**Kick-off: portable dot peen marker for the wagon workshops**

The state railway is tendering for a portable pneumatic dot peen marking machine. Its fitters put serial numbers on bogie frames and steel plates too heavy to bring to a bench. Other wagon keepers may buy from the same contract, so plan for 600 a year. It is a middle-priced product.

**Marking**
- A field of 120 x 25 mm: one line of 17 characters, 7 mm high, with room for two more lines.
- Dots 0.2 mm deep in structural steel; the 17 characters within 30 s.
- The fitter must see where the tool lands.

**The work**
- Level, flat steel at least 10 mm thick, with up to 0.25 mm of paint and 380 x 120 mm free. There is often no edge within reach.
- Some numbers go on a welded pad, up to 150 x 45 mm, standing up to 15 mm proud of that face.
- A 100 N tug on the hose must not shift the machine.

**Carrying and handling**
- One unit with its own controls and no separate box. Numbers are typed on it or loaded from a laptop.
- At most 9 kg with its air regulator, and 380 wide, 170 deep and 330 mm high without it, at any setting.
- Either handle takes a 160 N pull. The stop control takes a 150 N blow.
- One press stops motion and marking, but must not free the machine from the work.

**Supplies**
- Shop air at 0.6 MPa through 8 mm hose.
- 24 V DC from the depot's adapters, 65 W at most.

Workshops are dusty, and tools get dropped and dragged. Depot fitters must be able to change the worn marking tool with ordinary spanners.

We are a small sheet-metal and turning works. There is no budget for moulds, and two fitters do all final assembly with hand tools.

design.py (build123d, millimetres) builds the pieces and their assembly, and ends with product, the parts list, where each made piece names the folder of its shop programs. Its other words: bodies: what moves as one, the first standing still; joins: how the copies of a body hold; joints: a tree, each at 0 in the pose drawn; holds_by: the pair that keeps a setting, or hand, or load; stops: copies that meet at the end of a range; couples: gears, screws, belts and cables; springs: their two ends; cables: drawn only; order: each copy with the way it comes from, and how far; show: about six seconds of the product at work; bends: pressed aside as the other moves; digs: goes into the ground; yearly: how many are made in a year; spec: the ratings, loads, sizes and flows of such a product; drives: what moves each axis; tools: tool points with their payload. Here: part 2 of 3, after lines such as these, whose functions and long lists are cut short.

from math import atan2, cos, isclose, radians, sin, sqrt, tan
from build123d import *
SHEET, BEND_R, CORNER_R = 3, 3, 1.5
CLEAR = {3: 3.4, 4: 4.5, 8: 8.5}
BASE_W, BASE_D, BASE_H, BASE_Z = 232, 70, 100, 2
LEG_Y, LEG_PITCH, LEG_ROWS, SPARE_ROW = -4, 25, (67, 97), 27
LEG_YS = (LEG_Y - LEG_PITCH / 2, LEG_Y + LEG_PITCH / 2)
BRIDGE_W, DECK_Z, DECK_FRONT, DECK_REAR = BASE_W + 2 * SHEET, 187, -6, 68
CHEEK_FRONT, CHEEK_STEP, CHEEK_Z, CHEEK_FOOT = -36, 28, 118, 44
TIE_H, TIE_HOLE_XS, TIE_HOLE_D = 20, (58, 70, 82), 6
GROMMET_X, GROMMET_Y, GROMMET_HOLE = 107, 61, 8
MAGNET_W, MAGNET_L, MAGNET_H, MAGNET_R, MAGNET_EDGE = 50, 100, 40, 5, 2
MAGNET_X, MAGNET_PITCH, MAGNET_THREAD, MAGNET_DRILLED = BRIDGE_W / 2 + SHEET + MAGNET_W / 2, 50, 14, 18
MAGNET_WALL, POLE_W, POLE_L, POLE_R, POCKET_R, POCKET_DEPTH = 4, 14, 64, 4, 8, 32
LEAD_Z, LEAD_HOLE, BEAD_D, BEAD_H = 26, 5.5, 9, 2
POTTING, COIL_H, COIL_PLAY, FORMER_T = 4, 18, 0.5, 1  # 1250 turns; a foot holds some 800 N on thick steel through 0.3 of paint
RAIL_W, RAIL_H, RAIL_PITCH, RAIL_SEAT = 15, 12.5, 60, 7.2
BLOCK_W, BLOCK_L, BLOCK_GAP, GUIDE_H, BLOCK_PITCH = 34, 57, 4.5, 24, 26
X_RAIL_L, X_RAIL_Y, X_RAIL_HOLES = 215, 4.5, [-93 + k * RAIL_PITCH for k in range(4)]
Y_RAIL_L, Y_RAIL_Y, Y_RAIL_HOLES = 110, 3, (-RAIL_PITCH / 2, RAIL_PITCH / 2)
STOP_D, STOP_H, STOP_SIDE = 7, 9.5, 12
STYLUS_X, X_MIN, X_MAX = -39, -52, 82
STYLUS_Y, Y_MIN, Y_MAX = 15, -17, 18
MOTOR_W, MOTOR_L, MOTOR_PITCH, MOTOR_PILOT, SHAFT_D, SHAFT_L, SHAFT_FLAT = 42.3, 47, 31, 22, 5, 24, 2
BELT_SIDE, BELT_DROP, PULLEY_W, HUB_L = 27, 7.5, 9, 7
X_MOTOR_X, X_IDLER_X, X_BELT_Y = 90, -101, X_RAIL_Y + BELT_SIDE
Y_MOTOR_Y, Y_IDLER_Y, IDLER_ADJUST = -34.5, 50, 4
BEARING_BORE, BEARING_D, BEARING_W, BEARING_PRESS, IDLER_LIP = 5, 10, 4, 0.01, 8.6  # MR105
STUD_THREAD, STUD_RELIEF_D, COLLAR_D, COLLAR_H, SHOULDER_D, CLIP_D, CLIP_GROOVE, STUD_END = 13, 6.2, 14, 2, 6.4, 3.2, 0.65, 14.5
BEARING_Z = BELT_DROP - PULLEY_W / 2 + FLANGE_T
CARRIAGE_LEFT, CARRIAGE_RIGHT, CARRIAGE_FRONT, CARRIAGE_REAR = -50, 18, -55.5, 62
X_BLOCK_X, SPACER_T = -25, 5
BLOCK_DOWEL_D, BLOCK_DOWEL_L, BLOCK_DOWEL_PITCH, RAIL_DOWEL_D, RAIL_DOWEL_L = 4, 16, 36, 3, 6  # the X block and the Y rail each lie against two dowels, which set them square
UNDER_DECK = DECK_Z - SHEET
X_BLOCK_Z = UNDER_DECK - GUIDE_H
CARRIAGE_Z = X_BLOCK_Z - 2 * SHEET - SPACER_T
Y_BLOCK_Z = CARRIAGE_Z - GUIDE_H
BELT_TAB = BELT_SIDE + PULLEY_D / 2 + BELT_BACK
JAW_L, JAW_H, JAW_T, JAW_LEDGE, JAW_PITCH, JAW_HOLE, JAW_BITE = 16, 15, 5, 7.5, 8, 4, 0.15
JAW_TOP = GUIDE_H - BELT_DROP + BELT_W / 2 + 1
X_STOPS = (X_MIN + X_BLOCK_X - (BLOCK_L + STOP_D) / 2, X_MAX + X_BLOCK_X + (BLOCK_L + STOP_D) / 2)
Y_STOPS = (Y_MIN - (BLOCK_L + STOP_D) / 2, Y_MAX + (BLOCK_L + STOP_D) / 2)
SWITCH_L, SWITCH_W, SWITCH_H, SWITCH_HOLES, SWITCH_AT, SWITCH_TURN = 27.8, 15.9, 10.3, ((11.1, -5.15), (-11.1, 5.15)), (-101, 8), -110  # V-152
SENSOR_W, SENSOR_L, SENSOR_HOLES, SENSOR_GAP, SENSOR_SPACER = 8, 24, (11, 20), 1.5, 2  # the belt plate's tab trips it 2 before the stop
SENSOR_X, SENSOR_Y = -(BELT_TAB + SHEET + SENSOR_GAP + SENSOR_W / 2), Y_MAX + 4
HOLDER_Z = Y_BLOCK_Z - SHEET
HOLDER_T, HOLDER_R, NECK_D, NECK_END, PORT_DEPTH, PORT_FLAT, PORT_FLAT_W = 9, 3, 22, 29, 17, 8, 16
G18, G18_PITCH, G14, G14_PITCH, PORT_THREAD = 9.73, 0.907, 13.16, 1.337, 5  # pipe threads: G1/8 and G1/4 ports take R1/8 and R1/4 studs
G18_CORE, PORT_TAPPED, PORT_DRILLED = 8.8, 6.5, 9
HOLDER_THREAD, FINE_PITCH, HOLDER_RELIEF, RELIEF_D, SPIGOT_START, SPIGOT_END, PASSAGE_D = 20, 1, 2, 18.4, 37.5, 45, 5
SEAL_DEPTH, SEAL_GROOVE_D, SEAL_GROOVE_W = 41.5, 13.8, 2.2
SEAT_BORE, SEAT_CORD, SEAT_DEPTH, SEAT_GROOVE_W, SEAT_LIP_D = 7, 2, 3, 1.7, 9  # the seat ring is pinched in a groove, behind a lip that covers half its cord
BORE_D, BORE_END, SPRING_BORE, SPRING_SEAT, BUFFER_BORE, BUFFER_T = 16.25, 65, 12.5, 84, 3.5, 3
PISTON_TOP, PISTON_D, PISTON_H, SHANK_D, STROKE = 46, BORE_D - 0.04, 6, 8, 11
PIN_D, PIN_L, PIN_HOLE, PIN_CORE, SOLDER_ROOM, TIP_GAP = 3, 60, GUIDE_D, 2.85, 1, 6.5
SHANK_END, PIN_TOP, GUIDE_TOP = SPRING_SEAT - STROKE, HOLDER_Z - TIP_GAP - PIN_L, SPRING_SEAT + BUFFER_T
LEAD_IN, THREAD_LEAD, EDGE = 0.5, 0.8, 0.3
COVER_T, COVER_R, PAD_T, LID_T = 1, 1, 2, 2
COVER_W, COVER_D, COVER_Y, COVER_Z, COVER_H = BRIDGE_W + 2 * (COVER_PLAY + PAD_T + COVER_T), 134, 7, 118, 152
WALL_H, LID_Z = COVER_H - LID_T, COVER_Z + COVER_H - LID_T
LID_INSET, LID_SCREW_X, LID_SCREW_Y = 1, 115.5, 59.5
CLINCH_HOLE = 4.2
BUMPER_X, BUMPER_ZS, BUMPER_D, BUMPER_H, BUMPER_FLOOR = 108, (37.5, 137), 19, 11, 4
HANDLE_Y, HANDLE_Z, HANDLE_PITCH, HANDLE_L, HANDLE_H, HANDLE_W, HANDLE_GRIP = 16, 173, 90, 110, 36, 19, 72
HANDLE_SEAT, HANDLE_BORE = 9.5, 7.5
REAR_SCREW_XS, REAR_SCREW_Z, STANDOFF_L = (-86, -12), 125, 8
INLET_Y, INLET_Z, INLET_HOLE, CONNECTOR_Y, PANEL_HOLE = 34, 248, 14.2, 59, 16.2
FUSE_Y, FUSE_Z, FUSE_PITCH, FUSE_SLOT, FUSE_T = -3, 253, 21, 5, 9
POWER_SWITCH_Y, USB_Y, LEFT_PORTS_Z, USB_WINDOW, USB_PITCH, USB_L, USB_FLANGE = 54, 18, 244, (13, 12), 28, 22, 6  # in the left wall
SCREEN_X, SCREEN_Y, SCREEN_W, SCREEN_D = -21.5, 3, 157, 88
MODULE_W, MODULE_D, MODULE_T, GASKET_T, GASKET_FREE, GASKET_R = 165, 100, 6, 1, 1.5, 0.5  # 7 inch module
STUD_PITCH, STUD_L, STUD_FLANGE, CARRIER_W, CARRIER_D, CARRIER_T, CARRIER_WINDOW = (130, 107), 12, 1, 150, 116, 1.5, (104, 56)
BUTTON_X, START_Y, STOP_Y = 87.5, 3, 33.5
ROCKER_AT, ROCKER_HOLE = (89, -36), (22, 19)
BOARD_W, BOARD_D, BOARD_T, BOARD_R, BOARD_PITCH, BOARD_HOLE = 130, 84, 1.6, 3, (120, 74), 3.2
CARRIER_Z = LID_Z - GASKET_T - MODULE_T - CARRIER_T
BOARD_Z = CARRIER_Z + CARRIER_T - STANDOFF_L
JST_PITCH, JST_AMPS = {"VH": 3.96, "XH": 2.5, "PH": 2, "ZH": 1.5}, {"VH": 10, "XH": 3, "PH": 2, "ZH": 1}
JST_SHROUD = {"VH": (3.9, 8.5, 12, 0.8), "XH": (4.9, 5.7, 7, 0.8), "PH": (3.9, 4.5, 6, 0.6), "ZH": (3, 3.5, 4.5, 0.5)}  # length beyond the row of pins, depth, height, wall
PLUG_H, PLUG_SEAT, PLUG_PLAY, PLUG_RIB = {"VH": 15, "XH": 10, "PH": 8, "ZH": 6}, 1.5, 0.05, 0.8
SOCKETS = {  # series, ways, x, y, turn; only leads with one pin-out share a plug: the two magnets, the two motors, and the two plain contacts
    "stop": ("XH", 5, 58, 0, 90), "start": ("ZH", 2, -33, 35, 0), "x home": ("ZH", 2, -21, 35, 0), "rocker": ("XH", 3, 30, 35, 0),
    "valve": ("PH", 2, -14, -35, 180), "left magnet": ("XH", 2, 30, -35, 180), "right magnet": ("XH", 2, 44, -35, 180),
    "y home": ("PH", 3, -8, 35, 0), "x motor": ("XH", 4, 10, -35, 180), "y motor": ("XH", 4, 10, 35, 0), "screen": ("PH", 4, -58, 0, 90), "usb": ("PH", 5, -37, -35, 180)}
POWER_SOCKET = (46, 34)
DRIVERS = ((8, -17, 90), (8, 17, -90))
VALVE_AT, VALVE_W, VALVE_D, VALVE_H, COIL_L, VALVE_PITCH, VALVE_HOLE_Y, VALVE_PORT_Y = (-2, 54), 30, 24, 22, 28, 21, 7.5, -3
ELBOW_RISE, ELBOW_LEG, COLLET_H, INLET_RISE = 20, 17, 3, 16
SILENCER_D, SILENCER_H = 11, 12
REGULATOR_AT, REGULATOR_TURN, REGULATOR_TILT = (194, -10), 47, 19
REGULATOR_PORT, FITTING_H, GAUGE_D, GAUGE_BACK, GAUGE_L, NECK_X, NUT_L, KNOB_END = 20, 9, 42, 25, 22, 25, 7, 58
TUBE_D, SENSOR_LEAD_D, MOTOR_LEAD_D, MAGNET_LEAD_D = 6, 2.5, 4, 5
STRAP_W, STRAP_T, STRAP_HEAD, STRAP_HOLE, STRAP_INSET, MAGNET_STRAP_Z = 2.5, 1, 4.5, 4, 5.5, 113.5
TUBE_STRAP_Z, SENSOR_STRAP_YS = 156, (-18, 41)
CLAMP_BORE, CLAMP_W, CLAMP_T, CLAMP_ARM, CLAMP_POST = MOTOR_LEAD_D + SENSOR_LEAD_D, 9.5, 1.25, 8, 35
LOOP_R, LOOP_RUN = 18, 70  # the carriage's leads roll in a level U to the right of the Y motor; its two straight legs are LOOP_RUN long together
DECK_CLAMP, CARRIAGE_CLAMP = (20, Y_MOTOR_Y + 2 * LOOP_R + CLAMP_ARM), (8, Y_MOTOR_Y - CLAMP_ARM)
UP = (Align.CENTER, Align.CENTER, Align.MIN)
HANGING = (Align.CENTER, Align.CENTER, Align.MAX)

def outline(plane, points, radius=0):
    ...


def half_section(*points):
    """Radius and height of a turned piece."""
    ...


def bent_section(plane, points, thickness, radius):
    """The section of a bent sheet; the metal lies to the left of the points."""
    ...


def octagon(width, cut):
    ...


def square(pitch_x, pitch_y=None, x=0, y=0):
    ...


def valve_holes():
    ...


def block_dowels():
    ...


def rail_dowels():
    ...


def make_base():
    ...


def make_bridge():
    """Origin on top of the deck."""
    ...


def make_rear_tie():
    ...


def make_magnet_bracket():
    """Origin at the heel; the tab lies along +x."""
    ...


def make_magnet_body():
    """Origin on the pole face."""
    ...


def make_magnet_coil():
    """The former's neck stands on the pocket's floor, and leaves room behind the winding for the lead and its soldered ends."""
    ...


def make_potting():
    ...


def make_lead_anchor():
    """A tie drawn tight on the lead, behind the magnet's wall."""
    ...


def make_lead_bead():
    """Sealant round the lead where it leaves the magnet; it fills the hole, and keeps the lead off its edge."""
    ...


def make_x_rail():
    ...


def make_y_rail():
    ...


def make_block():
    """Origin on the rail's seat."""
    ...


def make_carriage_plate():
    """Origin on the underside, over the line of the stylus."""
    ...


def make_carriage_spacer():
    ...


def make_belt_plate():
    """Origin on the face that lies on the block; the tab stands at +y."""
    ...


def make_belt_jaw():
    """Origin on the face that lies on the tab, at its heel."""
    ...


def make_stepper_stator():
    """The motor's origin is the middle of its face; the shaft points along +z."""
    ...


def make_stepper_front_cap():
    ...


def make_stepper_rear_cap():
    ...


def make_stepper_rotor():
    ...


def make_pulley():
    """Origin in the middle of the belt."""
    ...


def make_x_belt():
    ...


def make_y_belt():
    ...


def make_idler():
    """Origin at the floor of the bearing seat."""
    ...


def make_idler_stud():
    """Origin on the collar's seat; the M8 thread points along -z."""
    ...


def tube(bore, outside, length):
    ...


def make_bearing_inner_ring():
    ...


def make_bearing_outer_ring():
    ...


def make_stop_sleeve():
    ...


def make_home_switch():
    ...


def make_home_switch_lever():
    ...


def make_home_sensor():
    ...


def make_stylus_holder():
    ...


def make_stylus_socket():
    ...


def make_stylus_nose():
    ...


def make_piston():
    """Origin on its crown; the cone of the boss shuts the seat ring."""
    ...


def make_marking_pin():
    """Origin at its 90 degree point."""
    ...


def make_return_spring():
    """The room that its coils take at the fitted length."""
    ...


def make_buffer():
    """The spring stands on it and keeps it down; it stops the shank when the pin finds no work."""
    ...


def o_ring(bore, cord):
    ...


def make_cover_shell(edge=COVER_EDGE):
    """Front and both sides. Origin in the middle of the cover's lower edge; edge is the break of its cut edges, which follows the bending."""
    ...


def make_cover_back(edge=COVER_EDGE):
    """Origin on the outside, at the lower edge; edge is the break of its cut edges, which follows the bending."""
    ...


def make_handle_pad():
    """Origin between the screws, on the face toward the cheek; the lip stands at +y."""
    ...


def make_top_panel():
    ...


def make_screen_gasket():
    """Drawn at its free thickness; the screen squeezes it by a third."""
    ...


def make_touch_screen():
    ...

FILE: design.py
def make_screen_carrier():
    with BuildPart() as carrier:
        with BuildSketch():
            RectangleRounded(CARRIER_W, CARRIER_D, 2 * CORNER_R)
            RectangleRounded(*CARRIER_WINDOW, 2 * CORNER_R, mode=Mode.SUBTRACT)
            with GridLocations(*STUD_PITCH, 2, 2):
                Circle(CLEAR[3] / 2, mode=Mode.SUBTRACT)
            with GridLocations(*BOARD_PITCH, 2, 2):
                Circle(CLINCH_HOLE / 2, mode=Mode.SUBTRACT)
        extrude(amount=CARRIER_T)
    return carrier.part


def make_screen_spacer():
    return tube(3.2, 5, MODULE_T + GASKET_T - STUD_FLANGE)


def handle_form():
    """Origin on the wall, the grip along x."""
    end, foot, grip, bar, half = HANDLE_L / 2, HANDLE_L / 2 - HANDLE_W, HANDLE_GRIP / 2, 7, HANDLE_W / 2
    with BuildPart() as form:
        side = [(foot, 0), (end, 0), (end, bar), (grip, HANDLE_H), (-grip, HANDLE_H), (-end, bar), (-end, 0), (-foot, 0), (-foot, 2 * bar), (6 - grip, HANDLE_H - bar), (grip - 6, HANDLE_H - bar), (foot, 2 * bar)]
        extrude(outline(Plane.XZ, side), half, both=True)
        plan = [(-end, -3), (6 - end, -half), (end - 6, -half), (end, -3), (end, 3), (end - 6, half), (6 - end, half), (-end, 3)]
        extrude(outline(Plane.XY, plan), HANDLE_H, mode=Mode.INTERSECT)
        taper = [(-half, 0), (half, 0), (half - 2, HANDLE_H - 1), (half - 3, HANDLE_H), (3 - half, HANDLE_H), (2 - half, HANDLE_H - 1)]
        extrude(outline(Plane.YZ, taper), end, both=True, mode=Mode.INTERSECT)
    return form.part


def make_handle():
    with BuildPart() as handle:
        add(handle_form())
        with Locations(*[(side * HANDLE_PITCH / 2, 0, HANDLE_H) for side in (-1, 1)]):
            CounterBoreHole(CLEAR[4] / 2, HANDLE_BORE / 2, HANDLE_H - HANDLE_SEAT)
    return handle.part


def make_handle_cap():
    """Closes the screw's bore flush."""
    with BuildPart() as cap:
        add(handle_form())
        with Locations((HANDLE_PITCH / 2, 0, HANDLE_SEAT + 4)):
            Cylinder(HANDLE_BORE / 2, HANDLE_H, align=UP, mode=Mode.INTERSECT)
    return cap.part


def make_bumper():
    with BuildPart() as bumper:
        revolve(half_section((1.6, 0), (BUMPER_D / 2, 0), (BUMPER_D / 2 - 2, BUMPER_H), (4.2, BUMPER_H), (3.8, BUMPER_FLOOR), (1.6, BUMPER_FLOOR)))
        fillet(bumper.edges().group_by(Axis.Z)[-1], 1)
    return bumper.part


# ---------------------------------------------------------------- controls
def make_button_body():
    """16 mm panel button; origin on the panel's face."""
    with BuildPart() as body:
        revolve(half_section((0, -20), (6.5, -20), (6.5, -12), (8, -12), (8, 0), (9.3, 0), (8.8, 4.5), (7.4, 4.5), (7.4, 1), (0, 1)))
        with Locations((-3, 0, -20), (3, 0, -20)):
            Box(0.6, 3, 4, align=HANGING)
    return body.part


def make_button_cap():
    with BuildPart() as cap:
        revolve(half_section((0, 1), (7.3, 1), (7.3, 8.5), (5.5, 8.5), (0, 8)))
        fillet(cap.edges().group_by(Axis.Z)[-1].sort_by(SortBy.RADIUS)[-1], 0.8)
    return cap.part


def rocker_body(panel):
    w, d = (size - 0.2 for size in ROCKER_HOLE)
    with BuildPart() as body:
        Box(w + 2, d + 2.5, 2, align=UP)
        chamfer(body.edges().group_by(Axis.Z)[-1], 0.6)
        Box(w, d, 13, align=HANGING)
        for side in (-1, 1):  # snap wings
            extrude(outline(Plane.XZ, [(side * w / 2, -panel), (side * (w / 2 + 0.6), -panel), (side * w / 2, -7)]), 3, both=True)
        with Locations((0, 0, 2)):
            Box(16.4, 14.4, 4, align=HANGING, mode=Mode.SUBTRACT)
        with Locations((-4, 0, -13), (4, 0, -13)):
            Box(0.8, 4.8, 6, align=HANGING)
    return body.part


def make_rocker_key():
    with BuildPart() as key:
        extrude(outline(Plane.XZ, [(-8, -2), (8, -2), (8, 2.2), (0, 2.6), (-7, 5.2), (-8, 2.2)]), 7, both=True)
    return key.part


def make_power_connector():
    """GX16 panel plug; origin on the wall's face."""
    with BuildPart() as shell:
        revolve(half_section((5.5, -8), (8, -8), (8, 0), (9.5, 0), (9.5, 1.8), (8, 1.8), (8, 8), (7.5, 8.5), (6.4, 8.5), (6.4, 0), (5.5, 0)))
        with Locations((0, 6, 0)):  # key
            Box(2, 2, 8, align=UP)
    return shell.part


def make_power_connector_insert():
    with BuildPart() as insert:
        revolve(half_section((0, -8), (5.5, -8), (5.5, 0), (6.4, 0), (6.4, 8), (5.8, 8), (5.8, 1.5), (0, 1.5)))
        with Locations((-3, 0, -2), (3, 0, -2)):
            Cylinder(1.2, 18)
        with Locations((0, 6, 0)):
            Box(2, 2, 8, align=UP, mode=Mode.SUBTRACT)
    return insert.part


def make_usb_socket():
    """Moulded USB-B panel socket; origin on the wall's inside, M3 inserts in its ears."""
    with BuildPart() as socket:
        with BuildSketch():
            SlotCenterToCenter(USB_PITCH, 10)
        extrude(amount=USB_FLANGE)
        with BuildSketch():
            RectangleRounded(USB_WINDOW[0] + 4, USB_WINDOW[1] + 4, 2)
        extrude(amount=USB_L)
        with BuildSketch():  # USB 2.0 type B mouth and tongue
            Rectangle(8.45, 7.8)
            Rectangle(5.6, 3.2, mode=Mode.SUBTRACT)
        extrude(amount=9, mode=Mode.SUBTRACT)
        with Locations(*[(side * USB_PITCH / 2, 0, USB_FLANGE) for side in (-1, 1)]):
            Hole(3 / 2)
    return socket.part


def make_fuse_holder():
    """For a 5 x 20 fuse; origin on the wall, M3 inserts at its back."""
    with BuildPart() as holder:
        Box(FUSE_PITCH + 11, 12, FUSE_T, align=UP)
        with Locations((0, 0, FUSE_T - 1.5)):  # its clips
            Cylinder(2.5, 20.4, rotation=(0, 90, 0), mode=Mode.SUBTRACT)
        with Locations((0, 0, FUSE_T)):
            Box(10, 12, 4, align=HANGING, mode=Mode.SUBTRACT)
            with GridLocations(0, 7.4, 1, 2):
                Box(20.4, 1, 4, align=HANGING, mode=Mode.SUBTRACT)
        with Locations(*[(side * FUSE_PITCH / 2, 0) for side in (-1, 1)]):
            Cylinder(3 / 2, 4.5, align=UP, mode=Mode.SUBTRACT)
        with Locations(*[(side * (FUSE_PITCH / 2 + 3), -6, FUSE_T / 2) for side in (-1, 1)]):  # solder lugs
            Box(3, 6, 0.6)
    return holder.part


def make_fuse():
    with BuildPart() as fuse:
        Cylinder(2.3, 20)
        with Locations((0, 0, -7.5), (0, 0, 7.5)):
            Cylinder(2.5, 5)
    return fuse.part


def make_control_board():
    with BuildPart() as board:
        with BuildSketch():
            RectangleRounded(BOARD_W, BOARD_D, BOARD_R)
            with GridLocations(*BOARD_PITCH, 2, 2):
                Circle(BOARD_HOLE / 2, mode=Mode.SUBTRACT)
            with Locations(POWER_SOCKET):  # JST VH pins
                with GridLocations(JST_PITCH["VH"], 0, 2, 1):
                    Circle(1.7 / 2, mode=Mode.SUBTRACT)
        extrude(amount=BOARD_T)
    return board.part


def make_stepper_driver():
    """Module with its heat sink, soldered in by two rows of eight pins."""
    with BuildPart() as driver:
        with Locations((-6.35, 0), (6.35, 0)):
            Box(2.5, 20.3, 2.5, align=UP)
        with Locations((0, 0, 2.5)):
            Box(15.2, 20.3, 1.6, align=UP)
            Box(8.8, 8.8, 4, align=UP)
            with GridLocations(2, 0, 5, 1):
                Box(0.8, 8.8, 8, align=UP)
    return driver.part


def keyed_plug(series, ways, play=0):
    """JST crimp housing with its two keying ribs; origin on the board."""
    ends, depth, height, wall = JST_SHROUD[series]
    length, width = (ways - 1) * JST_PITCH[series] + ends - 2 * wall, depth - 2 * wall
    with BuildPart() as plug:
        with Locations((0, 0, PLUG_SEAT)):
            Box(length + 2 * play, width + 2 * play, PLUG_H[series] - PLUG_SEAT, align=UP)
        with Locations(*[(side * (length / 2 - 1), width / 2, PLUG_SEAT) for side in (-1, 1)]):
            Box(PLUG_RIB + 2 * play, 2 * (wall + play), height, align=UP)
    return plug.part


def keyed_socket(series, ways):
    ends, depth, height, wall = JST_SHROUD[series]
    with BuildPart() as socket:
        Box((ways - 1) * JST_PITCH[series] + ends, depth, height, align=UP)
        add(keyed_plug(series, ways, PLUG_PLAY), mode=Mode.SUBTRACT)
    return socket.part


# ---------------------------------------------------------------- air
def make_valve_body():
    """3/2 poppet valve with G1/8 ports left, right and on top; origin on its seat."""
    with BuildPart() as body:
        Box(VALVE_W, VALVE_D, VALVE_H, align=UP)
        chamfer(body.edges().filter_by(Axis.Z).group_by(Axis.Y)[-1], 1.5)
        for origin, way in (((-VALVE_W / 2, VALVE_PORT_Y, VALVE_H / 2), (1, 0, 0)), ((VALVE_W / 2, VALVE_PORT_Y, VALVE_H / 2), (-1, 0, 0)), ((0, VALVE_PORT_Y, VALVE_H), (0, 0, -1))):
            with Locations(Plane(origin, z_dir=way)):
                Cylinder(G18 / 2, PORT_TAPPED, align=UP, mode=Mode.SUBTRACT)
        with Locations(*[(side * VALVE_PITCH / 2, VALVE_HOLE_Y, VALVE_H) for side in (-1, 1)]):
            CounterBoreHole(CLEAR[3] / 2, 3.1, 5)
    return body.part


def make_valve_coil():
    with BuildPart() as coil:
        with Locations((0, -VALVE_D / 2, 0.5)):
            Box(VALVE_W - 2, COIL_L, VALVE_H + 1, align=(Align.CENTER, Align.MAX, Align.MIN))
        fillet(coil.edges().filter_by(Axis.Y), 2)
        with Locations(*[Plane((side * 9, -VALVE_D / 2 - COIL_L, VALVE_H / 2 + 1 + side * 7), z_dir=(0, -1, 0)) for side in (-1, 1)]):
            Cylinder(2.2, 1.5, align=UP)
    return coil.part


def make_silencer():
    """Sintered cone on an R1/8 stud; origin on its seat."""
    with BuildPart() as silencer:
        revolve(half_section((0, -PORT_THREAD), (G18 / 2 - 0.6, -PORT_THREAD), (G18 / 2, 0.6 - PORT_THREAD), (G18 / 2, 0), (SILENCER_D / 2, 0), (SILENCER_D / 2 - 1.5, SILENCER_H), (0, SILENCER_H)))
        with BuildSketch():
            RegularPolygon(12 / 2, 6, major_radius=False)
        extrude(amount=4)
        with Locations((0, 0, -PORT_THREAD)):
            Cylinder(2.5, PORT_THREAD + SILENCER_H - 2, align=UP, mode=Mode.SUBTRACT)
    return silencer.part


def elbow(hose):
    """Push-in swivel elbow on an R1/8 stud; origin on the seat, the mouth toward +x."""
    with BuildPart() as fitting:
        revolve(half_section((0, -PORT_THREAD), (G18 / 2 - 0.6, -PORT_THREAD), (G18 / 2, 0.6 - PORT_THREAD), (G18 / 2, 0), (5, 0), (5, ELBOW_RISE - 2), (0, ELBOW_RISE - 2)))
        with BuildSketch():
            RegularPolygon(13 / 2, 6, major_radius=False)
        extrude(amount=4)
        with Locations(Plane((0, 0, ELBOW_RISE), z_dir=(1, 0, 0))):
            with Locations((0, 0, -5.5)):
                Cylinder(5.5, ELBOW_LEG, align=UP)
            with Locations((0, 0, 6)):
                Cylinder(hose / 2 + 3, ELBOW_LEG - 6, align=UP)
                Cylinder(hose / 2, ELBOW_LEG, align=UP, mode=Mode.SUBTRACT)
            with Locations((0, 0, -2.5)):
                Cylinder(2.2, ELBOW_LEG, align=UP, mode=Mode.SUBTRACT)
        chamfer(fitting.faces().filter_by(Axis.X).sort_by_distance((-5.5, 0, ELBOW_RISE))[0].edges(), 0.4)
        with Locations((0, 0, -PORT_THREAD)):
            Cylinder(2, ELBOW_RISE + PORT_THREAD, align=UP, mode=Mode.SUBTRACT)
    return fitting.part


def collet(hose):
    with BuildPart() as ring:
        revolve(half_section((hose / 2, 0), (hose / 2 + 1.2, 0), (hose / 2 + 1.2, 1), (hose / 2 + 2.8, 1), (hose / 2 + 2.8, COLLET_H - 0.5), (hose / 2 + 2.3, COLLET_H), (hose / 2, COLLET_H)))
    return ring.part


def make_air_inlet():
    """Bulkhead push-in elbow; origin on the wall's inside, +z outward, the inner mouth toward +x."""
    with BuildPart() as inlet:
        revolve(half_section((0, -INLET_RISE), (5.5, -INLET_RISE), (5.5, -2), (9, -2), (9, 0), (7, 0), (7, 6.5), (0, 6.5)))
        with Locations(Plane((-6, 0, -INLET_RISE), z_dir=(1, 0, 0))):
            Cylinder(6.8, ELBOW_LEG + 6, align=UP)
            with Locations((0, 0, 12)):
                Cylinder(4, ELBOW_LEG, align=UP, mode=Mode.SUBTRACT)
            with Locations((0, 0, 2.5)):
                Cylinder(3, ELBOW_LEG, align=UP, mode=Mode.SUBTRACT)
        with Locations((0, 0, 6.5)):
            CounterBoreHole(2.8, 4, 12, INLET_RISE + 6.5)
    return inlet.part


def make_regulator_body():
    """G1/4 ports along z, the adjusting knob along +x, the gauge port toward -y."""
    with BuildPart() as body:
        revolve(outline(Plane.XY, [(-19, 0), (-19, 11), (-17, 13), (-13, 13), (-13, 17), (14, 17), (16, 16.5), (NECK_X, 16.5), (NECK_X, 15), (NECK_X + 2 + NUT_L, 15), (NECK_X + 2 + NUT_L, 0)]), Axis.X)
        extrude(outline(Plane.XY, octagon(24, 4)), REGULATOR_PORT, both=True)
        with Locations(Plane.XZ):
            Cylinder(8, 2 * 19)
        with Locations(Plane((0, -19, 0), z_dir=(0, 1, 0))):
            Cylinder(G18 / 2, PORT_THREAD + 2, align=UP, mode=Mode.SUBTRACT)
        Hole(3)
        with Locations((0, 0, REGULATOR_PORT), (0, 0, -REGULATOR_PORT)):
            Cylinder(G14 / 2, 18, mode=Mode.SUBTRACT)
    return body.part


def make_regulator_knob():
    with BuildPart() as knob:
        Cone(14.5, 13.5, KNOB_END - NECK_X - 2 - NUT_L, align=UP)
        fillet(knob.edges().group_by(Axis.Z)[-1], 2)
        with PolarLocations(14.8, 16):
            Cylinder(1.3, KNOB_END, align=UP, mode=Mode.SUBTRACT)
    return knob.part


def make_regulator_nut():
    with BuildPart() as nut:
        Cylinder(18.5, NUT_L, align=UP)
        Hole(15)
        with PolarLocations(19, 12):
            Hole(1.4)
    return nut.part


def make_regulator_bracket():
    """The bracket that comes with the regulator; origin on the neck's axis."""
    with BuildPart() as bracket:
        with BuildSketch():
            Circle(19)
            with Locations((0, 14)):
                Rectangle(38, 28)
            Circle(15.1, mode=Mode.SUBTRACT)
        extrude(amount=2)
        extrude(bent_section(Plane.YZ, [(24, 0), (32, 0), (32, 16)], 2, 1), 19, both=True)
        with BuildSketch(Plane.XZ.offset(-30)):
            with Locations((-12, 10), (12, 10)):
                SlotOverall(8, 5.5)
        extrude(amount=-2, mode=Mode.SUBTRACT)
    return bracket.part


def make_gauge_case():
    """Origin at the back of the case; the dial looks along +z."""
    r, stem = GAUGE_D / 2, 19 - GAUGE_BACK - PORT_THREAD
    with BuildPart() as case:
        revolve(half_section((0, stem), (G18 / 2, stem), (G18 / 2, stem + PORT_THREAD), (6, stem + PORT_THREAD), (6, 0), (r - 1.5, 0), (r, 1.5), (r, GAUGE_L - 0.5), (r - 0.5, GAUGE_L),
                             (r - 1.8, GAUGE_L), (r - 1.8, GAUGE_L - 4), (0, GAUGE_L - 4)))
    return case.part


def make_gauge_dial():
    with BuildPart() as dial:
        Cylinder(GAUGE_D / 2 - 1.8, 1, align=UP)
        with Locations((0, 0, 1)):
            with PolarLocations(15.5, 11, start_angle=-45, angular_range=270, endpoint=True):
                Box(4, 0.6, 0.6, mode=Mode.SUBTRACT)
    return dial.part


def make_gauge_pointer():
    with BuildPart() as pointer:
        Cylinder(2, 1.2, align=UP)
        extrude(outline(Plane.XY.offset(0.6), [(-6, -1), (15, -0.25), (15, 0.25), (-6, 1)]), 0.5)
    return pointer.part


def make_gauge_window():
    with BuildPart() as window:
        Cylinder(GAUGE_D / 2 - 1.8, 1, align=HANGING)
    return window.part


def make_straight_fitting():
    """Push-in fitting for 8 mm hose on an R1/4 stud; origin on its seat."""
    with BuildPart() as fitting:
        revolve(half_section((0, -7), (G14 / 2 - 0.7, -7), (G14 / 2, -6.3), (G14 / 2, 0), (6.8, 0), (6.8, FITTING_H), (0, FITTING_H)))
        with BuildSketch():
            RegularPolygon(14 / 2, 6, major_radius=False)
        extrude(amount=5)
        with Locations((0, 0, FITTING_H)):
            CounterBoreHole(3, 4, 12)
    return fitting.part


def make_grommet():
    with BuildPart() as grommet:
        revolve(half_section((2.6, -SHEET - 1.5), (5.5, -SHEET - 1.5), (5.5, -SHEET), (GROMMET_HOLE / 2, -SHEET), (GROMMET_HOLE / 2, 0), (5.5, 0), (5.5, 1.5), (2.6, 1.5)))
    return grommet.part


def cable_tie(lead):
    """Origin on a plate's edge, with the plate toward -x and +y; the strap goes through the hole there and round the lead, which runs along z."""
    web = STRAP_INSET - sqrt(STRAP_HOLE**2 - STRAP_W**2) / 2
    with BuildSketch() as held:
        with BuildLine():
            Polyline((lead / 2, -lead / 2), (-web, 0), (-web, SHEET), (0, SHEET), (lead / 2, lead / 2))
            RadiusArc((lead / 2, lead / 2), (lead / 2, -lead / 2), lead / 2)
        make_face()
    with BuildPart() as tie:
        with BuildSketch():
            offset(held.sketch, STRAP_T)
        extrude(amount=STRAP_W / 2, both=True)
        with Locations((-web, 0)):
            Box(STRAP_HEAD, STRAP_HEAD - STRAP_T, STRAP_HEAD, align=(Align.MAX, Align.MAX, Align.CENTER))
        extrude(held.sketch, STRAP_HEAD, both=True, mode=Mode.SUBTRACT)
    return tie.part


def make_lead_clamp():
    """P-clip; origin on its seat, under the screw. The leads run along x, at +y."""
    ring = CLAMP_BORE / 2 + CLAMP_T
    with BuildPart() as clamp:
        with BuildSketch(Plane.YZ):
            with Locations((CLAMP_ARM, 0)):
                Rectangle(CLAMP_ARM + CLAMP_W / 2, 2 * CLAMP_T, align=(Align.MAX, Align.MIN))
            with Locations((CLAMP_ARM, ring)):
                Circle(ring)
                Circle(CLAMP_BORE / 2, mode=Mode.SUBTRACT)
        extrude(amount=CLAMP_W / 2, both=True)
        fillet(clamp.edges().filter_by(Axis.Z).group_by(Axis.Y)[0], 4)
        Hole(CLEAR[3] / 2)
    return clamp.part


# ---------------------------------------------------------------- fasteners
def socket_screw(d, length):
    head, key = {3: (5.5, 2.5), 4: (7, 3), 8: (13, 6)}[d]
    tip = min(0.12 * d, 0.6)
    with BuildPart() as screw:
        revolve(half_section((0, -length), (d / 2 - tip, -length), (d / 2, tip - length), (d / 2, 0), (head / 2, 0), (head / 2, 0.9 * d), (head / 2 - 0.09 * d, d), (0, d)))
        with BuildSketch(Plane.XY.offset(d)):
            RegularPolygon(key / 2, 6, major_radius=False)
        extrude(amount=-0.55 * d, mode=Mode.SUBTRACT)
    return screw.part


def domed_screw(d, length, head, height, rim, key=0):
    """Button head with a hexagon socket, or pan head with a cross recess."""
    with BuildPart() as screw:
        with BuildSketch(Plane.XZ):
            with BuildLine():
                Polyline((0.4 * d, height), (0, height), (0, -length), (0.38 * d, -length), (d / 2, 0.12 * d - length), (d / 2, 0), (head / 2, 0), (head / 2, rim))
                RadiusArc((head / 2, rim), (0.4 * d, height), -0.5 * head)
            make_face()
        revolve()
        with BuildSketch(Plane.XY.offset(height)):
            if key:
                RegularPolygon(key / 2, 6, major_radius=False)
            else:
                Rectangle(d, 0.7)
                Rectangle(0.7, d)
        extrude(amount=-0.6 * height, mode=Mode.SUBTRACT)
    return screw.part


def make_set_screw():
    with BuildPart() as screw:
        revolve(half_section((0, -4), (1.15, -4), (1.5, -3.65), (1.5, 0), (0, 0)))
        with BuildSketch():
            RegularPolygon(1.5 / 2, 6, major_radius=False)
        extrude(amount=-1.5, mode=Mode.SUBTRACT)
    return screw.part


def hex_nut(d, flats, height):
    with BuildPart() as nut:
        with BuildSketch():
            RegularPolygon(flats / 2, 6, major_radius=False)
        extrude(amount=height)
        edge = 0.06 * flats
        revolve(half_section((d / 2, 0), (flats / 2, 0), (0.58 * flats, edge), (0.58 * flats, height - edge), (flats / 2, height), (d / 2, height)), mode=Mode.INTERSECT)
    return nut.part


def dowel(d, length):
    with BuildPart() as pin:
        Cylinder(d / 2, length, align=UP)
        chamfer(pin.edges().filter_by(GeomType.CIRCLE), EDGE)
    return pin.part


def make_clinch_nut():
    with BuildPart() as nut:
        revolve(half_section((1.5, -0.9), (CLINCH_HOLE / 2, -0.9), (CLINCH_HOLE / 2, 0), (3.15, 0), (3.15, 1.5), (1.5, 1.5)))
    return nut.part


def make_weld_stud():
    with BuildPart() as stud:
        revolve(half_section((0, 0), (2.25, 0), (2.25, STUD_FLANGE), (1.5, STUD_FLANGE), (1.5, STUD_L - 0.35), (1.15, STUD_L), (0, STUD_L)))
    return stud.part


def make_e_clip():
    with BuildPart() as clip:
        with BuildSketch():
            Circle(7 / 2)
            Circle(CLIP_D / 2, mode=Mode.SUBTRACT)
            with Locations((4, 0)):
                Rectangle(8, 2.7, mode=Mode.SUBTRACT)
        extrude(amount=0.6)
    return clip.part


# ---------------------------------------------------------------- places
def facing(point, way, x_way=None):
    return Plane(point, x_dir=x_way, z_dir=way).location


def spot(place, x=0, y=0, z=0):
    return tuple((place * Pos(x, y, z)).position)


X, Y, Z, LEFT, FRONT, DOWN = (1, 0, 0), (0, 1, 0), (0, 0, 1), (-1, 0, 0), (0, -1, 0), (0, 0, -1)
SIDES = (-1, 1)
COVER_FRONT, COVER_REAR = COVER_Y - COVER_D / 2, COVER_Y + COVER_D / 2
AT_MAGNETS = [Pos(side * MAGNET_X, LEG_Y, 0) for side in SIDES]
AT_LEAD_HOLES = [place * facing((0, MAGNET_L / 2, LEAD_Z), Y, X) for place in AT_MAGNETS]
AT_MAGNET_SCREWS = [Pos(side * MAGNET_X, LEG_Y + end * MAGNET_PITCH / 2, MAGNET_H + SHEET) for side in SIDES for end in SIDES]
AT_LEG_SCREWS = [facing((side * (BRIDGE_W / 2 + SHEET), y, z), (side, 0, 0)) for side in SIDES for z in LEG_ROWS for y in LEG_YS]
AT_MOTORS = [facing((X_MOTOR_X, X_BELT_Y, DECK_Z), DOWN, LEFT), facing((STYLUS_X - BELT_SIDE, Y_MOTOR_Y, CARRIAGE_Z + SHEET), DOWN, X)]
AT_PULLEYS = [place * Pos(0, 0, SHEET + BELT_DROP) for place in AT_MOTORS]
AT_IDLERS = [facing((X_IDLER_X, X_BELT_Y, UNDER_DECK), DOWN, X), facing((STYLUS_X - BELT_SIDE, Y_IDLER_Y, CARRIAGE_Z), DOWN, X)]
AT_BEARINGS = [place * Pos(0, 0, BEARING_Z + k * BEARING_W) for place in AT_IDLERS for k in (0, 1)]
AT_X_RAIL, AT_Y_RAIL = facing((0, X_RAIL_Y, UNDER_DECK), DOWN, X), facing((STYLUS_X, Y_RAIL_Y, CARRIAGE_Z), DOWN, Y)
AT_BELT_PLATES = [Pos(STYLUS_X + X_BLOCK_X, X_RAIL_Y, X_BLOCK_Z), Pos(STYLUS_X, STYLUS_Y, Y_BLOCK_Z) * Rot(0, 0, 90)]
AT_JAWS = [place * facing((0, BELT_TAB, JAW_TOP - JAW_H), Y, LEFT) for place in AT_BELT_PLATES]
AT_STOPS = [*[facing((x, X_RAIL_Y + STOP_SIDE, UNDER_DECK), DOWN) for x in X_STOPS], *[facing((STYLUS_X + STOP_SIDE, y, CARRIAGE_Z), DOWN) for y in Y_STOPS]]
AT_SWITCH, AT_SENSOR = Pos(*SWITCH_AT, DECK_Z + 0.5) * Rot(0, 0, SWITCH_TURN), Pos(STYLUS_X + SENSOR_X, SENSOR_Y, CARRIAGE_Z - SENSOR_SPACER)
AT_STYLUS, AT_VALVE = Pos(STYLUS_X, STYLUS_Y, HOLDER_Z), Pos(*VALVE_AT, DECK_Z)
AT_STYLUS_ELBOW = AT_STYLUS * facing((0, -PORT_FLAT, -PORT_DEPTH), FRONT, DOWN) * Rot(0, 0, -15)
AT_OUTLET_ELBOW = AT_VALVE * facing((-VALVE_W / 2, VALVE_PORT_Y, VALVE_H / 2), LEFT, FRONT) * Rot(0, 0, 40)
AT_SUPPLY_ELBOW = AT_VALVE * facing((VALVE_W / 2, VALVE_PORT_Y, VALVE_H / 2), X, FRONT) * Rot(0, 0, -45)
MOUTH = facing((ELBOW_LEG, 0, ELBOW_RISE), X)
AT_INLET = facing((COVER_W / 2 - COVER_T, INLET_Y, INLET_Z), X, FRONT)
INLET_MOUTHS = [AT_INLET * Pos(0, 0, 6.5), AT_INLET * facing((ELBOW_LEG, 0, -INLET_RISE), X)]
AT_CONNECTOR = facing((COVER_W / 2, CONNECTOR_Y, INLET_Z), X, Y)
AT_FUSE_HOLDER = facing((COVER_W / 2 - COVER_T, FUSE_Y, FUSE_Z), LEFT, FRONT)
AT_POWER_SWITCH, AT_USB = facing((-COVER_W / 2, POWER_SWITCH_Y, LEFT_PORTS_Z), LEFT, Y), facing((COVER_T - COVER_W / 2, USB_Y, LEFT_PORTS_Z), X, Y)
AT_HANDLES = [facing((side * COVER_W / 2, HANDLE_Y, HANDLE_Z), (side, 0, 0), (0, side, 0)) for side in SIDES]
AT_BUMPERS = [facing((side * BUMPER_X, COVER_FRONT, COVER_Z + z), FRONT) for z in BUMPER_ZS for side in SIDES]
AT_LID_SCREWS = [Pos(x, y, LID_Z) for x, y in square(2 * LID_SCREW_X, 2 * LID_SCREW_Y, y=COVER_Y)]
AT_STUDS = [facing((x, y, LID_Z), DOWN) for x, y in square(*STUD_PITCH, SCREEN_X, COVER_Y)]
AT_BUTTONS = [Pos(BUTTON_X, COVER_Y + y, LID_Z + LID_T) for y in (START_Y, STOP_Y)]
AT_ROCKER = Pos(ROCKER_AT[0], COVER_Y + ROCKER_AT[1], LID_Z + LID_T)
AT_BOARD = facing((SCREEN_X, COVER_Y, BOARD_Z), DOWN, X)
AT_SOCKETS = {name: AT_BOARD * Pos(x, y, BOARD_T) * Rot(0, 0, turn) for name, (series, ways, x, y, turn) in SOCKETS.items()}
AT_POWER_SOCKET = AT_BOARD * Pos(*POWER_SOCKET, BOARD_T)
AT_CLAMPS = [Pos(*DECK_CLAMP, DECK_Z) * Rot(0, 0, 180), Pos(STYLUS_X, 0, CARRIAGE_Z + SHEET + CLAMP_POST) * Pos(*CARRIAGE_CLAMP)]
AT_MAGNET_TIES = [facing((side * BASE_W / 2, CHEEK_STEP, MAGNET_STRAP_Z), (0, 0, -side), Y) for side in SIDES]
AT_TUBE_TIE = facing((BASE_W / 2, CHEEK_FRONT, TUBE_STRAP_Z), Z, FRONT)
AT_SENSOR_TIES = [facing((STYLUS_X + CARRIAGE_RIGHT, y, CARRIAGE_Z + SHEET), Y, X) for y in SENSOR_STRAP_YS]
REGULATOR_Z = (REGULATOR_PORT + FITTING_H + COLLET_H) * cos(radians(REGULATOR_TILT)) + 6.3 * sin(radians(REGULATOR_TILT))  # it rests on its inlet collet
AT_REGULATOR = Pos(*REGULATOR_AT, REGULATOR_Z) * Rot(0, 0, REGULATOR_TURN) * Rot(0, REGULATOR_TILT, 0)
AT_NECK, AT_GAUGE = AT_REGULATOR * facing((NECK_X, 0, 0), X, DOWN), AT_REGULATOR * facing((0, -GAUGE_BACK, 0), FRONT, Z)
AT_FITTINGS = [AT_REGULATOR * facing((0, 0, side * REGULATOR_PORT), (0, 0, side)) for side in SIDES]


def sockets(series, ways):
    return [AT_SOCKETS[name] for name in SOCKETS if SOCKETS[name][:2] == (series, ways)]

if __name__ == "__main__":
    m3x5, m3x6, m3x8, m3x14, m3x20, m3x40 = (socket_screw(3, length) for length in (5, 6, 8, 14, 20, 40))
    m4x10, m4x12, m4x16, m8x16 = socket_screw(4, 10), socket_screw(4, 12), socket_screw(4, 16), socket_screw(8, 16)
    pan_m3x6, pan_m3x8 = (domed_screw(3, length, 5.6, 2.4, 1) for length in (6, 8))
    button_m4x16 = domed_screw(4, 16, 7.6, 2.2, 0.35, key=2.5)
    washer_m3, washer_m4, washer_m8 = tube(3.2, 7, 0.5), tube(4.3, 9, 0.8), tube(8.4, 16, 1.6)
    standoff, clinch_nut, set_screw, panel_nut = tube(3, CLINCH_HOLE, STANDOFF_L), make_clinch_nut(), make_set_screw(), hex_nut(16, 19, 3)
    block, collet_6, collet_8, button_body, button_cap = make_block(), collet(6), collet(8), make_button_body(), make_button_cap()
    assembly = Compound(children=[
        Pos(0, 0, BASE_Z) * make_base(),  # Base-1
        *[facing((side * BRIDGE_W / 2, LEG_Y, MAGNET_H), Z, (side, 0, 0)) * make_magnet_bracket() for side in SIDES],  # Magnet bracket
        *[place * make_magnet_body() for place in AT_MAGNETS],  # Magnet body
        *[place * Pos(0, 0, POTTING) * make_magnet_coil() for place in AT_MAGNETS],  # Magnet coil
        *[place * Pos(0, 0, POTTING) * make_potting() for place in AT_MAGNETS],  # Potting
        *[place * facing((0, 0, -MAGNET_WALL), DOWN, X) * make_lead_anchor() for place in AT_LEAD_HOLES],  # Lead anchor
        *[place * make_lead_bead() for place in AT_LEAD_HOLES],  # Lead bead
        *[place * washer_m8 for place in AT_MAGNET_SCREWS],  # Magnet washer
        *[place * Pos(0, 0, 1.6) * m8x16 for place in AT_MAGNET_SCREWS],  # Magnet screw
        *[place * washer_m4 for place in AT_LEG_SCREWS],  # Leg washer
        *[place * Pos(0, 0, 0.8) * m4x10 for place in AT_LEG_SCREWS],  # Leg screw
        Pos(0, 0, DECK_Z) * make_bridge(),  # Bridge-1
        facing((0, DECK_REAR, CHEEK_Z + TIE_H / 2), FRONT, X) * make_rear_tie(),  # Rear tie-1
        *[facing((x, DECK_REAR - SHEET, REAR_SCREW_Z), Y) * standoff for x in REAR_SCREW_XS],  # Tie standoff
        *[Pos(side * GROMMET_X, GROMMET_Y, DECK_Z) * make_grommet() for side in SIDES],  # Grommet
        AT_X_RAIL * make_x_rail(),  # X rail-1
        AT_X_RAIL * Pos(STYLUS_X + X_BLOCK_X, 0, 0) * block,  # X block-1
        AT_Y_RAIL * make_y_rail(),  # Y rail-1
        AT_Y_RAIL * Pos(STYLUS_Y - Y_RAIL_Y, 0, 0) * block,  # Y block-1
        *[place * Pos(x, 0, RAIL_SEAT) * m4x10 for place, holes in ((AT_X_RAIL, X_RAIL_HOLES), (AT_Y_RAIL, Y_RAIL_HOLES)) for x in holes],  # Rail screw
        *[place * make_stop_sleeve() for place in AT_STOPS],  # Stop sleeve
        *[place * Pos(0, 0, STOP_H) * m4x12 for place in AT_STOPS],  # Stop screw
        *[place * make_stepper_stator() for place in AT_MOTORS],  # Stepper stator
        *[place * make_stepper_front_cap() for place in AT_MOTORS],  # Stepper front cap
        *[place * make_stepper_rear_cap() for place in AT_MOTORS],  # Stepper rear cap
        *[place * make_stepper_rotor() for place in AT_MOTORS],  # Stepper rotor
        *[place * Pos(x, y, SHEET) * m3x6 for place in AT_MOTORS for x, y in square(MOTOR_PITCH)],  # Motor screw
        *[place * make_pulley() for place in AT_PULLEYS],  # Pulley
        *[place * facing((x, y, (PULLEY_W + HUB_L) / 2), (x, y, 0)) * set_screw for place in AT_PULLEYS for x, y in ((SHAFT_FLAT + 4, 0), (0, SHAFT_D / 2 + 4))],  # Set screw
        *[place * make_idler_stud() for place in AT_IDLERS],  # Idler stud
        *[place * Pos(0, 0, BEARING_Z) * make_idler() for place in AT_IDLERS],  # Idler
        *[place * make_bearing_inner_ring() for place in AT_BEARINGS],  # Bearing inner ring
        *[place * make_bearing_outer_ring() for place in AT_BEARINGS],  # Bearing outer ring
        *[place * Pos(0, 0, BEARING_Z + 2 * BEARING_W) * make_e_clip() for place in AT_IDLERS],  # E-clip
        *[place * facing((0, 0, -SHEET), DOWN) * washer_m8 for place in AT_IDLERS],  # Idler washer
        *[place * facing((0, 0, -SHEET - 1.6), DOWN) * hex_nut(8, 13, 6.8) for place in AT_IDLERS],  # Idler nut
        Pos((X_MOTOR_X + X_IDLER_X) / 2, X_BELT_Y, UNDER_DECK - BELT_DROP) * make_x_belt(),  # X belt-1
        facing((STYLUS_X - BELT_SIDE, (Y_MOTOR_Y + Y_IDLER_Y) / 2, CARRIAGE_Z - BELT_DROP), Z, Y) * make_y_belt(),  # Y belt-1
        *[place * make_belt_plate() for place in AT_BELT_PLATES],  # Belt plate
        *[place * make_belt_jaw() for place in AT_JAWS],  # Belt jaw
        *[place * Pos(side * JAW_PITCH / 2, JAW_HOLE, SHEET) * m3x8 for place in AT_JAWS for side in SIDES],  # Jaw screw
        Pos(STYLUS_X + X_BLOCK_X, X_RAIL_Y, CARRIAGE_Z + SHEET) * make_carriage_spacer(),  # Carriage spacer-1
        Pos(STYLUS_X, 0, CARRIAGE_Z) * make_carriage_plate(),  # Carriage plate-1
        *[Pos(STYLUS_X + x, y, CARRIAGE_Z) * dowel(BLOCK_DOWEL_D, BLOCK_DOWEL_L) for x, y in block_dowels()],  # Block dowel
        *[facing((STYLUS_X + x, y, CARRIAGE_Z + SHEET), DOWN) * dowel(RAIL_DOWEL_D, RAIL_DOWEL_L) for x, y in rail_dowels()],  # Rail dowel
        *[facing((x, y, CARRIAGE_Z), DOWN) * button_m4x16 for x, y in square(BLOCK_PITCH, x=STYLUS_X + X_BLOCK_X, y=X_RAIL_Y)],  # Carriage screw
        AT_SWITCH * make_home_switch(),  # X home switch-1
        AT_SWITCH * make_home_switch_lever(),  # X home switch lever-1
        *[AT_SWITCH * Pos(x, y, -0.5) * washer_m3 for x, y in SWITCH_HOLES],  # Switch washer
        *[AT_SWITCH * Pos(x, y, SWITCH_H) * m3x14 for x, y in SWITCH_HOLES],  # Switch screw
        AT_SENSOR * make_home_sensor(),  # Y home switch-1
        *[AT_SENSOR * facing((0, y, -SENSOR_W), DOWN) * m3x14 for y in SENSOR_HOLES],  # Sensor screw
        *[AT_SENSOR * Pos(0, y, 0) * tube(3.2, 7, SENSOR_SPACER) for y in SENSOR_HOLES],  # Sensor spacer
        AT_STYLUS * make_stylus_holder(),  # Stylus holder-1
        *[AT_STYLUS * facing((x, y, -HOLDER_T), DOWN) * m4x16 for x, y in square(BLOCK_PITCH)],  # Holder screw
        AT_STYLUS * make_stylus_socket(),  # Stylus socket-1
        AT_STYLUS * make_stylus_nose(),  # Stylus nose-1
        AT_STYLUS * Pos(0, 0, -SEAL_DEPTH) * o_ring(13.5, 1.5),  # Nose seal-1
        AT_STYLUS * Pos(0, 0, SEAT_DEPTH - SEAT_GROOVE_W / 2 - SPIGOT_END) * o_ring(SEAT_BORE, SEAT_CORD),  # Seat ring-1
        AT_STYLUS * Pos(0, 0, -PISTON_TOP) * make_piston(),  # Piston-1
        Pos(STYLUS_X, STYLUS_Y, TIP_GAP) * make_marking_pin(),  # Marking pin-1
        AT_STYLUS * Pos(0, 0, -SPRING_SEAT) * make_return_spring(),  # Return spring-1
        AT_STYLUS * Pos(0, 0, -GUIDE_TOP) * make_buffer(),  # Buffer-1
        AT_VALVE * make_valve_body(),  # Valve body-1
        AT_VALVE * make_valve_coil(),  # Valve coil-1
        AT_VALVE * Pos(0, VALVE_PORT_Y, VALVE_H) * make_silencer(),  # Silencer-1
        *[Pos(x, y, DECK_Z + VALVE_H - 5) * m3x20 for x, y in valve_holes()],  # Valve screw
        *[place * elbow(6) for place in (AT_STYLUS_ELBOW, AT_OUTLET_ELBOW)],  # Tube elbow
        *[place * MOUTH * collet_6 for place in (AT_STYLUS_ELBOW, AT_OUTLET_ELBOW)],  # Tube elbow collet
        AT_SUPPLY_ELBOW * elbow(8),  # Hose elbow-1
        AT_SUPPLY_ELBOW * MOUTH * collet_8,  # Hose elbow collet-1
        Pos(0, COVER_Y, COVER_Z) * make_cover_shell(),  # Cover shell-1
        Pos(0, COVER_REAR, COVER_Z) * make_cover_back(),  # Cover back-1
        *[place * Pos(0, 0, -COVER_T - PAD_T) * make_handle_pad() for place in AT_HANDLES],  # Handle pad
        *[place * facing((0, 0, -COVER_T), DOWN) * clinch_nut for place in AT_BUMPERS + AT_LID_SCREWS],  # Clinch nut
        *[place * make_bumper() for place in AT_BUMPERS],  # Bumper
        *[place * Pos(0, 0, BUMPER_FLOOR) * pan_m3x8 for place in AT_BUMPERS],  # Bumper screw
        *[place * make_handle() for place in AT_HANDLES],  # Handle
        *[place * Pos(end * HANDLE_PITCH / 2, 0, HANDLE_SEAT) * m4x16 for place in AT_HANDLES for end in SIDES],  # Handle screw
        *[place * Rot(0, 0, turn) * make_handle_cap() for place in AT_HANDLES for turn in (0, 180)],  # Handle cap
        *[facing((x, COVER_REAR, REAR_SCREW_Z), Y) * pan_m3x8 for x in REAR_SCREW_XS],  # Rear screw
        *[place * make_lead_clamp() for place in AT_CLAMPS],  # Lead clamp
        AT_CLAMPS[0] * Pos(0, 0, 2 * CLAMP_T) * m3x5,  # Deck clamp screw-1
        AT_CLAMPS[1] * Pos(0, 0, -CLAMP_POST) * tube(3.2, 8, CLAMP_POST),  # Clamp post-1
        AT_CLAMPS[1] * Pos(0, 0, 2 * CLAMP_T) * m3x40,  # Clamp post screw-1
        *[place * cable_tie(MAGNET_LEAD_D) for place in AT_MAGNET_TIES],  # Magnet lead tie
        *[place * cable_tie(SENSOR_LEAD_D) for place in AT_SENSOR_TIES],  # Sensor lead tie
        AT_TUBE_TIE * cable_tie(TUBE_D),  # Tube tie-1
        AT_INLET * make_air_inlet(),  # Air inlet-1
        AT_INLET * Pos(0, 0, COVER_T) * tube(14, 19, 3),  # Air inlet nut-1
        *[place * collet_8 for place in INLET_MOUTHS],  # Air inlet collet
        AT_CONNECTOR * make_power_connector(),  # Power connector-1
        AT_CONNECTOR * make_power_connector_insert(),  # Power connector insert-1
        *[place * facing((0, 0, -t), DOWN, X) * panel_nut for place, t in ((AT_CONNECTOR, COVER_T), *[(button, LID_T) for button in AT_BUTTONS])],  # Panel nut
        AT_FUSE_HOLDER * make_fuse_holder(),  # Fuse holder-1
        AT_FUSE_HOLDER * facing((0, 0, FUSE_T - 1.5), X) * make_fuse(),  # Fuse-1
        *[AT_FUSE_HOLDER * facing((side * FUSE_PITCH / 2, 0, -COVER_T), DOWN) * m3x5 for side in SIDES],  # Fuse holder screw
        AT_POWER_SWITCH * rocker_body(COVER_T),  # Power switch-1
        AT_POWER_SWITCH * make_rocker_key(),  # Power switch key-1
        AT_USB * make_usb_socket(),  # USB socket-1
        *[AT_USB * facing((side * USB_PITCH / 2, 0, -COVER_T), DOWN) * pan_m3x6 for side in SIDES],  # USB screw
        Pos(0, COVER_Y, LID_Z) * make_top_panel(),  # Top panel-1
        *[place * Pos(0, 0, LID_T) * pan_m3x6 for place in AT_LID_SCREWS],  # Panel screw
        *[place * make_weld_stud() for place in AT_STUDS],  # Screen stud
        Pos(SCREEN_X, COVER_Y, LID_Z - GASKET_FREE) * make_screen_gasket(),  # Screen gasket-1
        Pos(SCREEN_X, COVER_Y, CARRIER_Z + CARRIER_T) * make_touch_screen(),  # Touch screen-1
        *[place * Pos(0, 0, STUD_FLANGE) * make_screen_spacer() for place in AT_STUDS],  # Screen spacer
        Pos(SCREEN_X, COVER_Y, CARRIER_Z) * make_screen_carrier(),  # Screen carrier-1
        *[place * Pos(0, 0, LID_Z - CARRIER_Z) * hex_nut(3, 5.5, 2.4) for place in AT_STUDS],  # Screen nut
        *[AT_BOARD * Pos(x, y, -STANDOFF_L) * standoff for x, y in square(*BOARD_PITCH)],  # Board standoff
        AT_BOARD * make_control_board(),  # Control board-1
        *[AT_BOARD * Pos(x, y, BOARD_T) * pan_m3x6 for x, y in square(*BOARD_PITCH)],  # Board screw
        *[AT_BOARD * Pos(x, y, BOARD_T) * Rot(0, 0, turn) * make_stepper_driver() for x, y, turn in DRIVERS],  # Stepper driver
        *[place * keyed_socket("XH", 2) for place in sockets("XH", 2)],  # Two-way socket
        *[place * keyed_plug("XH", 2) for place in sockets("XH", 2)],  # Two-way plug
        *[place * keyed_socket("XH", 3) for place in sockets("XH", 3)],  # Three-way socket
        *[place * keyed_plug("XH", 3) for place in sockets("XH", 3)],  # Three-way plug
        *[place * keyed_socket("XH", 4) for place in sockets("XH", 4)],  # Four-way socket
        *[place * keyed_plug("XH", 4) for place in sockets("XH", 4)],  # Four-way plug
        *[place * keyed_socket("XH", 5) for place in sockets("XH", 5)],  # Five-way socket
        *[place * keyed_plug("XH", 5) for place in sockets("XH", 5)],  # Five-way plug
        *[place * keyed_socket("PH", 2) for place in sockets("PH", 2)],  # PH two-way socket
        *[place * keyed_plug("PH", 2) for place in sockets("PH", 2)],  # PH two-way plug
        *[place * keyed_socket("PH", 3) for place in sockets("PH", 3)],  # PH three-way socket
        *[place * keyed_plug("PH", 3) for place in sockets("PH", 3)],  # PH three-way plug
        *[place * keyed_socket("PH", 4) for place in sockets("PH", 4)],  # PH four-way socket
        *[place * keyed_plug("PH", 4) for place in sockets("PH", 4)],  # PH four-way plug
        *[place * keyed_socket("PH", 5) for place in sockets("PH", 5)],  # PH five-way socket
        *[place * keyed_plug("PH", 5) for place in sockets("PH", 5)],  # PH five-way plug
        *[place * keyed_socket("ZH", 2) for place in sockets("ZH", 2)],  # ZH two-way socket
        *[place * keyed_plug("ZH", 2) for place in sockets("ZH", 2)],  # ZH two-way plug
        AT_POWER_SOCKET * keyed_socket("VH", 2),  # Power socket-1
        AT_POWER_SOCKET * keyed_plug("VH", 2),  # Power plug-1
        AT_BUTTONS[0] * button_body,  # Start button-1
        AT_BUTTONS[0] * button_cap,  # Start button cap-1
        AT_BUTTONS[1] * button_body,  # Stop button-1
        AT_BUTTONS[1] * button_cap,  # Stop button cap-1
        AT_ROCKER * rocker_body(LID_T),  # Magnet switch-1
        AT_ROCKER * make_rocker_key(),  # Magnet switch key-1
        AT_REGULATOR * make_regulator_body(),  # Regulator body-1
        AT_NECK * make_regulator_bracket(),  # Regulator bracket-1
        AT_NECK * Pos(0, 0, 2) * make_regulator_nut(),  # Regulator nut-1
        AT_NECK * Pos(0, 0, 2 + NUT_L) * make_regulator_knob(),  # Regulator knob-1
        AT_GAUGE * make_gauge_case(),  # Gauge case-1
        AT_GAUGE * Pos(0, 0, GAUGE_L - 4) * make_gauge_dial(),  # Gauge dial-1
        AT_GAUGE * Pos(0, 0, GAUGE_L - 3) * Rot(0, 0, 45) * make_gauge_pointer(),  # Gauge pointer-1
        AT_GAUGE * Pos(0, 0, GAUGE_L - 0.3) * make_gauge_window(),  # Gauge window-1
        *[place * make_straight_fitting() for place in AT_FITTINGS],  # Straight fitting
        *[place * Pos(0, 0, FITTING_H) * collet_8 for place in AT_FITTINGS],  # Straight fitting collet
    ])


# ---------------------------------------------------------------- product
def made(name, material, finish, **more):
    return {name: {"folder": name.lower().replace(" ", "_"), "material": material, "finish": finish, **more}}


def unit(bought, *parts):
    """The parts of one bought unit: name, material, finish, grams and threads."""
    return {name: {"bought": bought, "material": material, "finish": finish, "grams": grams, **({"threads": threads} if threads else {})} for name, material, finish, grams, *threads in parts}


def connector(series, ways, kind, socket_grams, plug_grams):
    return unit(f"JST {series} connector, {ways} ways, {JST_AMPS[series]} A", (f"{kind} socket", "PA6", "white plastic", socket_grams), (f"{kind} plug", "PA6", "white plastic", plug_grams))


def standard(bought, finish, *names):
    return {name: {"bought": bought, "finish": finish} for name in names}


def thread(male, d, pitch, start, end):
    return {"male": male, "d": d, "pitch": pitch, "from": start, "to": end}


def copies(name, *numbers):
    return [f"{name}-{n}" for n in numbers]


def span(name, first, last):
    return copies(name, *range(first, last + 1))


def put(names, way=None, travel=40, **more):
    return {"put": [names] if isinstance(names, str) else names, **({"from": list(way), "travel": travel} if way else {}), **more}


def group(name, *steps):
    return {"group": name, "steps": list(steps)}


def way_of(place, x=0, y=0, z=1):
    return tuple(Vector(spot(place, x, y, z)) - Vector(spot(place)))


def cable(d, finish, *stations):
    """Stations are body, point and direction; a direction left out is that from the point before to the one after."""
    through = []
    for k, (body, point, *way) in enumerate(stations):
        heading = Vector(way[0]) if way else Vector(stations[k + 1][1]) - Vector(stations[k - 1][1])
        through.append([body, list(point), list(heading.normalized())])
    return {"d": d, "finish": finish, "through": through}


def from_plug(name):
    return "head", spot(AT_SOCKETS[name], z=PLUG_H[SOCKETS[name][0]]), DOWN


def leaving(body, place, z=0):
    return body, spot(place, z=z), way_of(place)


def entering(body, place, z=0):
    return body, spot(place, z=z), way_of(place, z=-1)


def tied(body, place, lead, way):
    return body, spot(place, lead / 2), way


def rolling_loop(rise):
    """From the deck's clamp round the U to the carriage's clamp; rise is the lead's height over the middle of the clamps."""
    fixed, moving = (spot(place, 0, CLAMP_ARM, CLAMP_BORE / 2 + CLAMP_T + rise) for place in AT_CLAMPS)
    bend, z = (fixed[0] + moving[0] + CLAMP_W + LOOP_RUN) / 2, fixed[2]
    return [("head", fixed, X), ("head", (bend, fixed[1], z), X), ("head", (bend + LOOP_R, Y_MOTOR_Y + LOOP_R, z), FRONT), ("head", (bend, Y_MOTOR_Y, z), LEFT), ("x carriage", moving, LEFT)]


def laid(*points, on="head"):
    return [(on, point) for point in points]
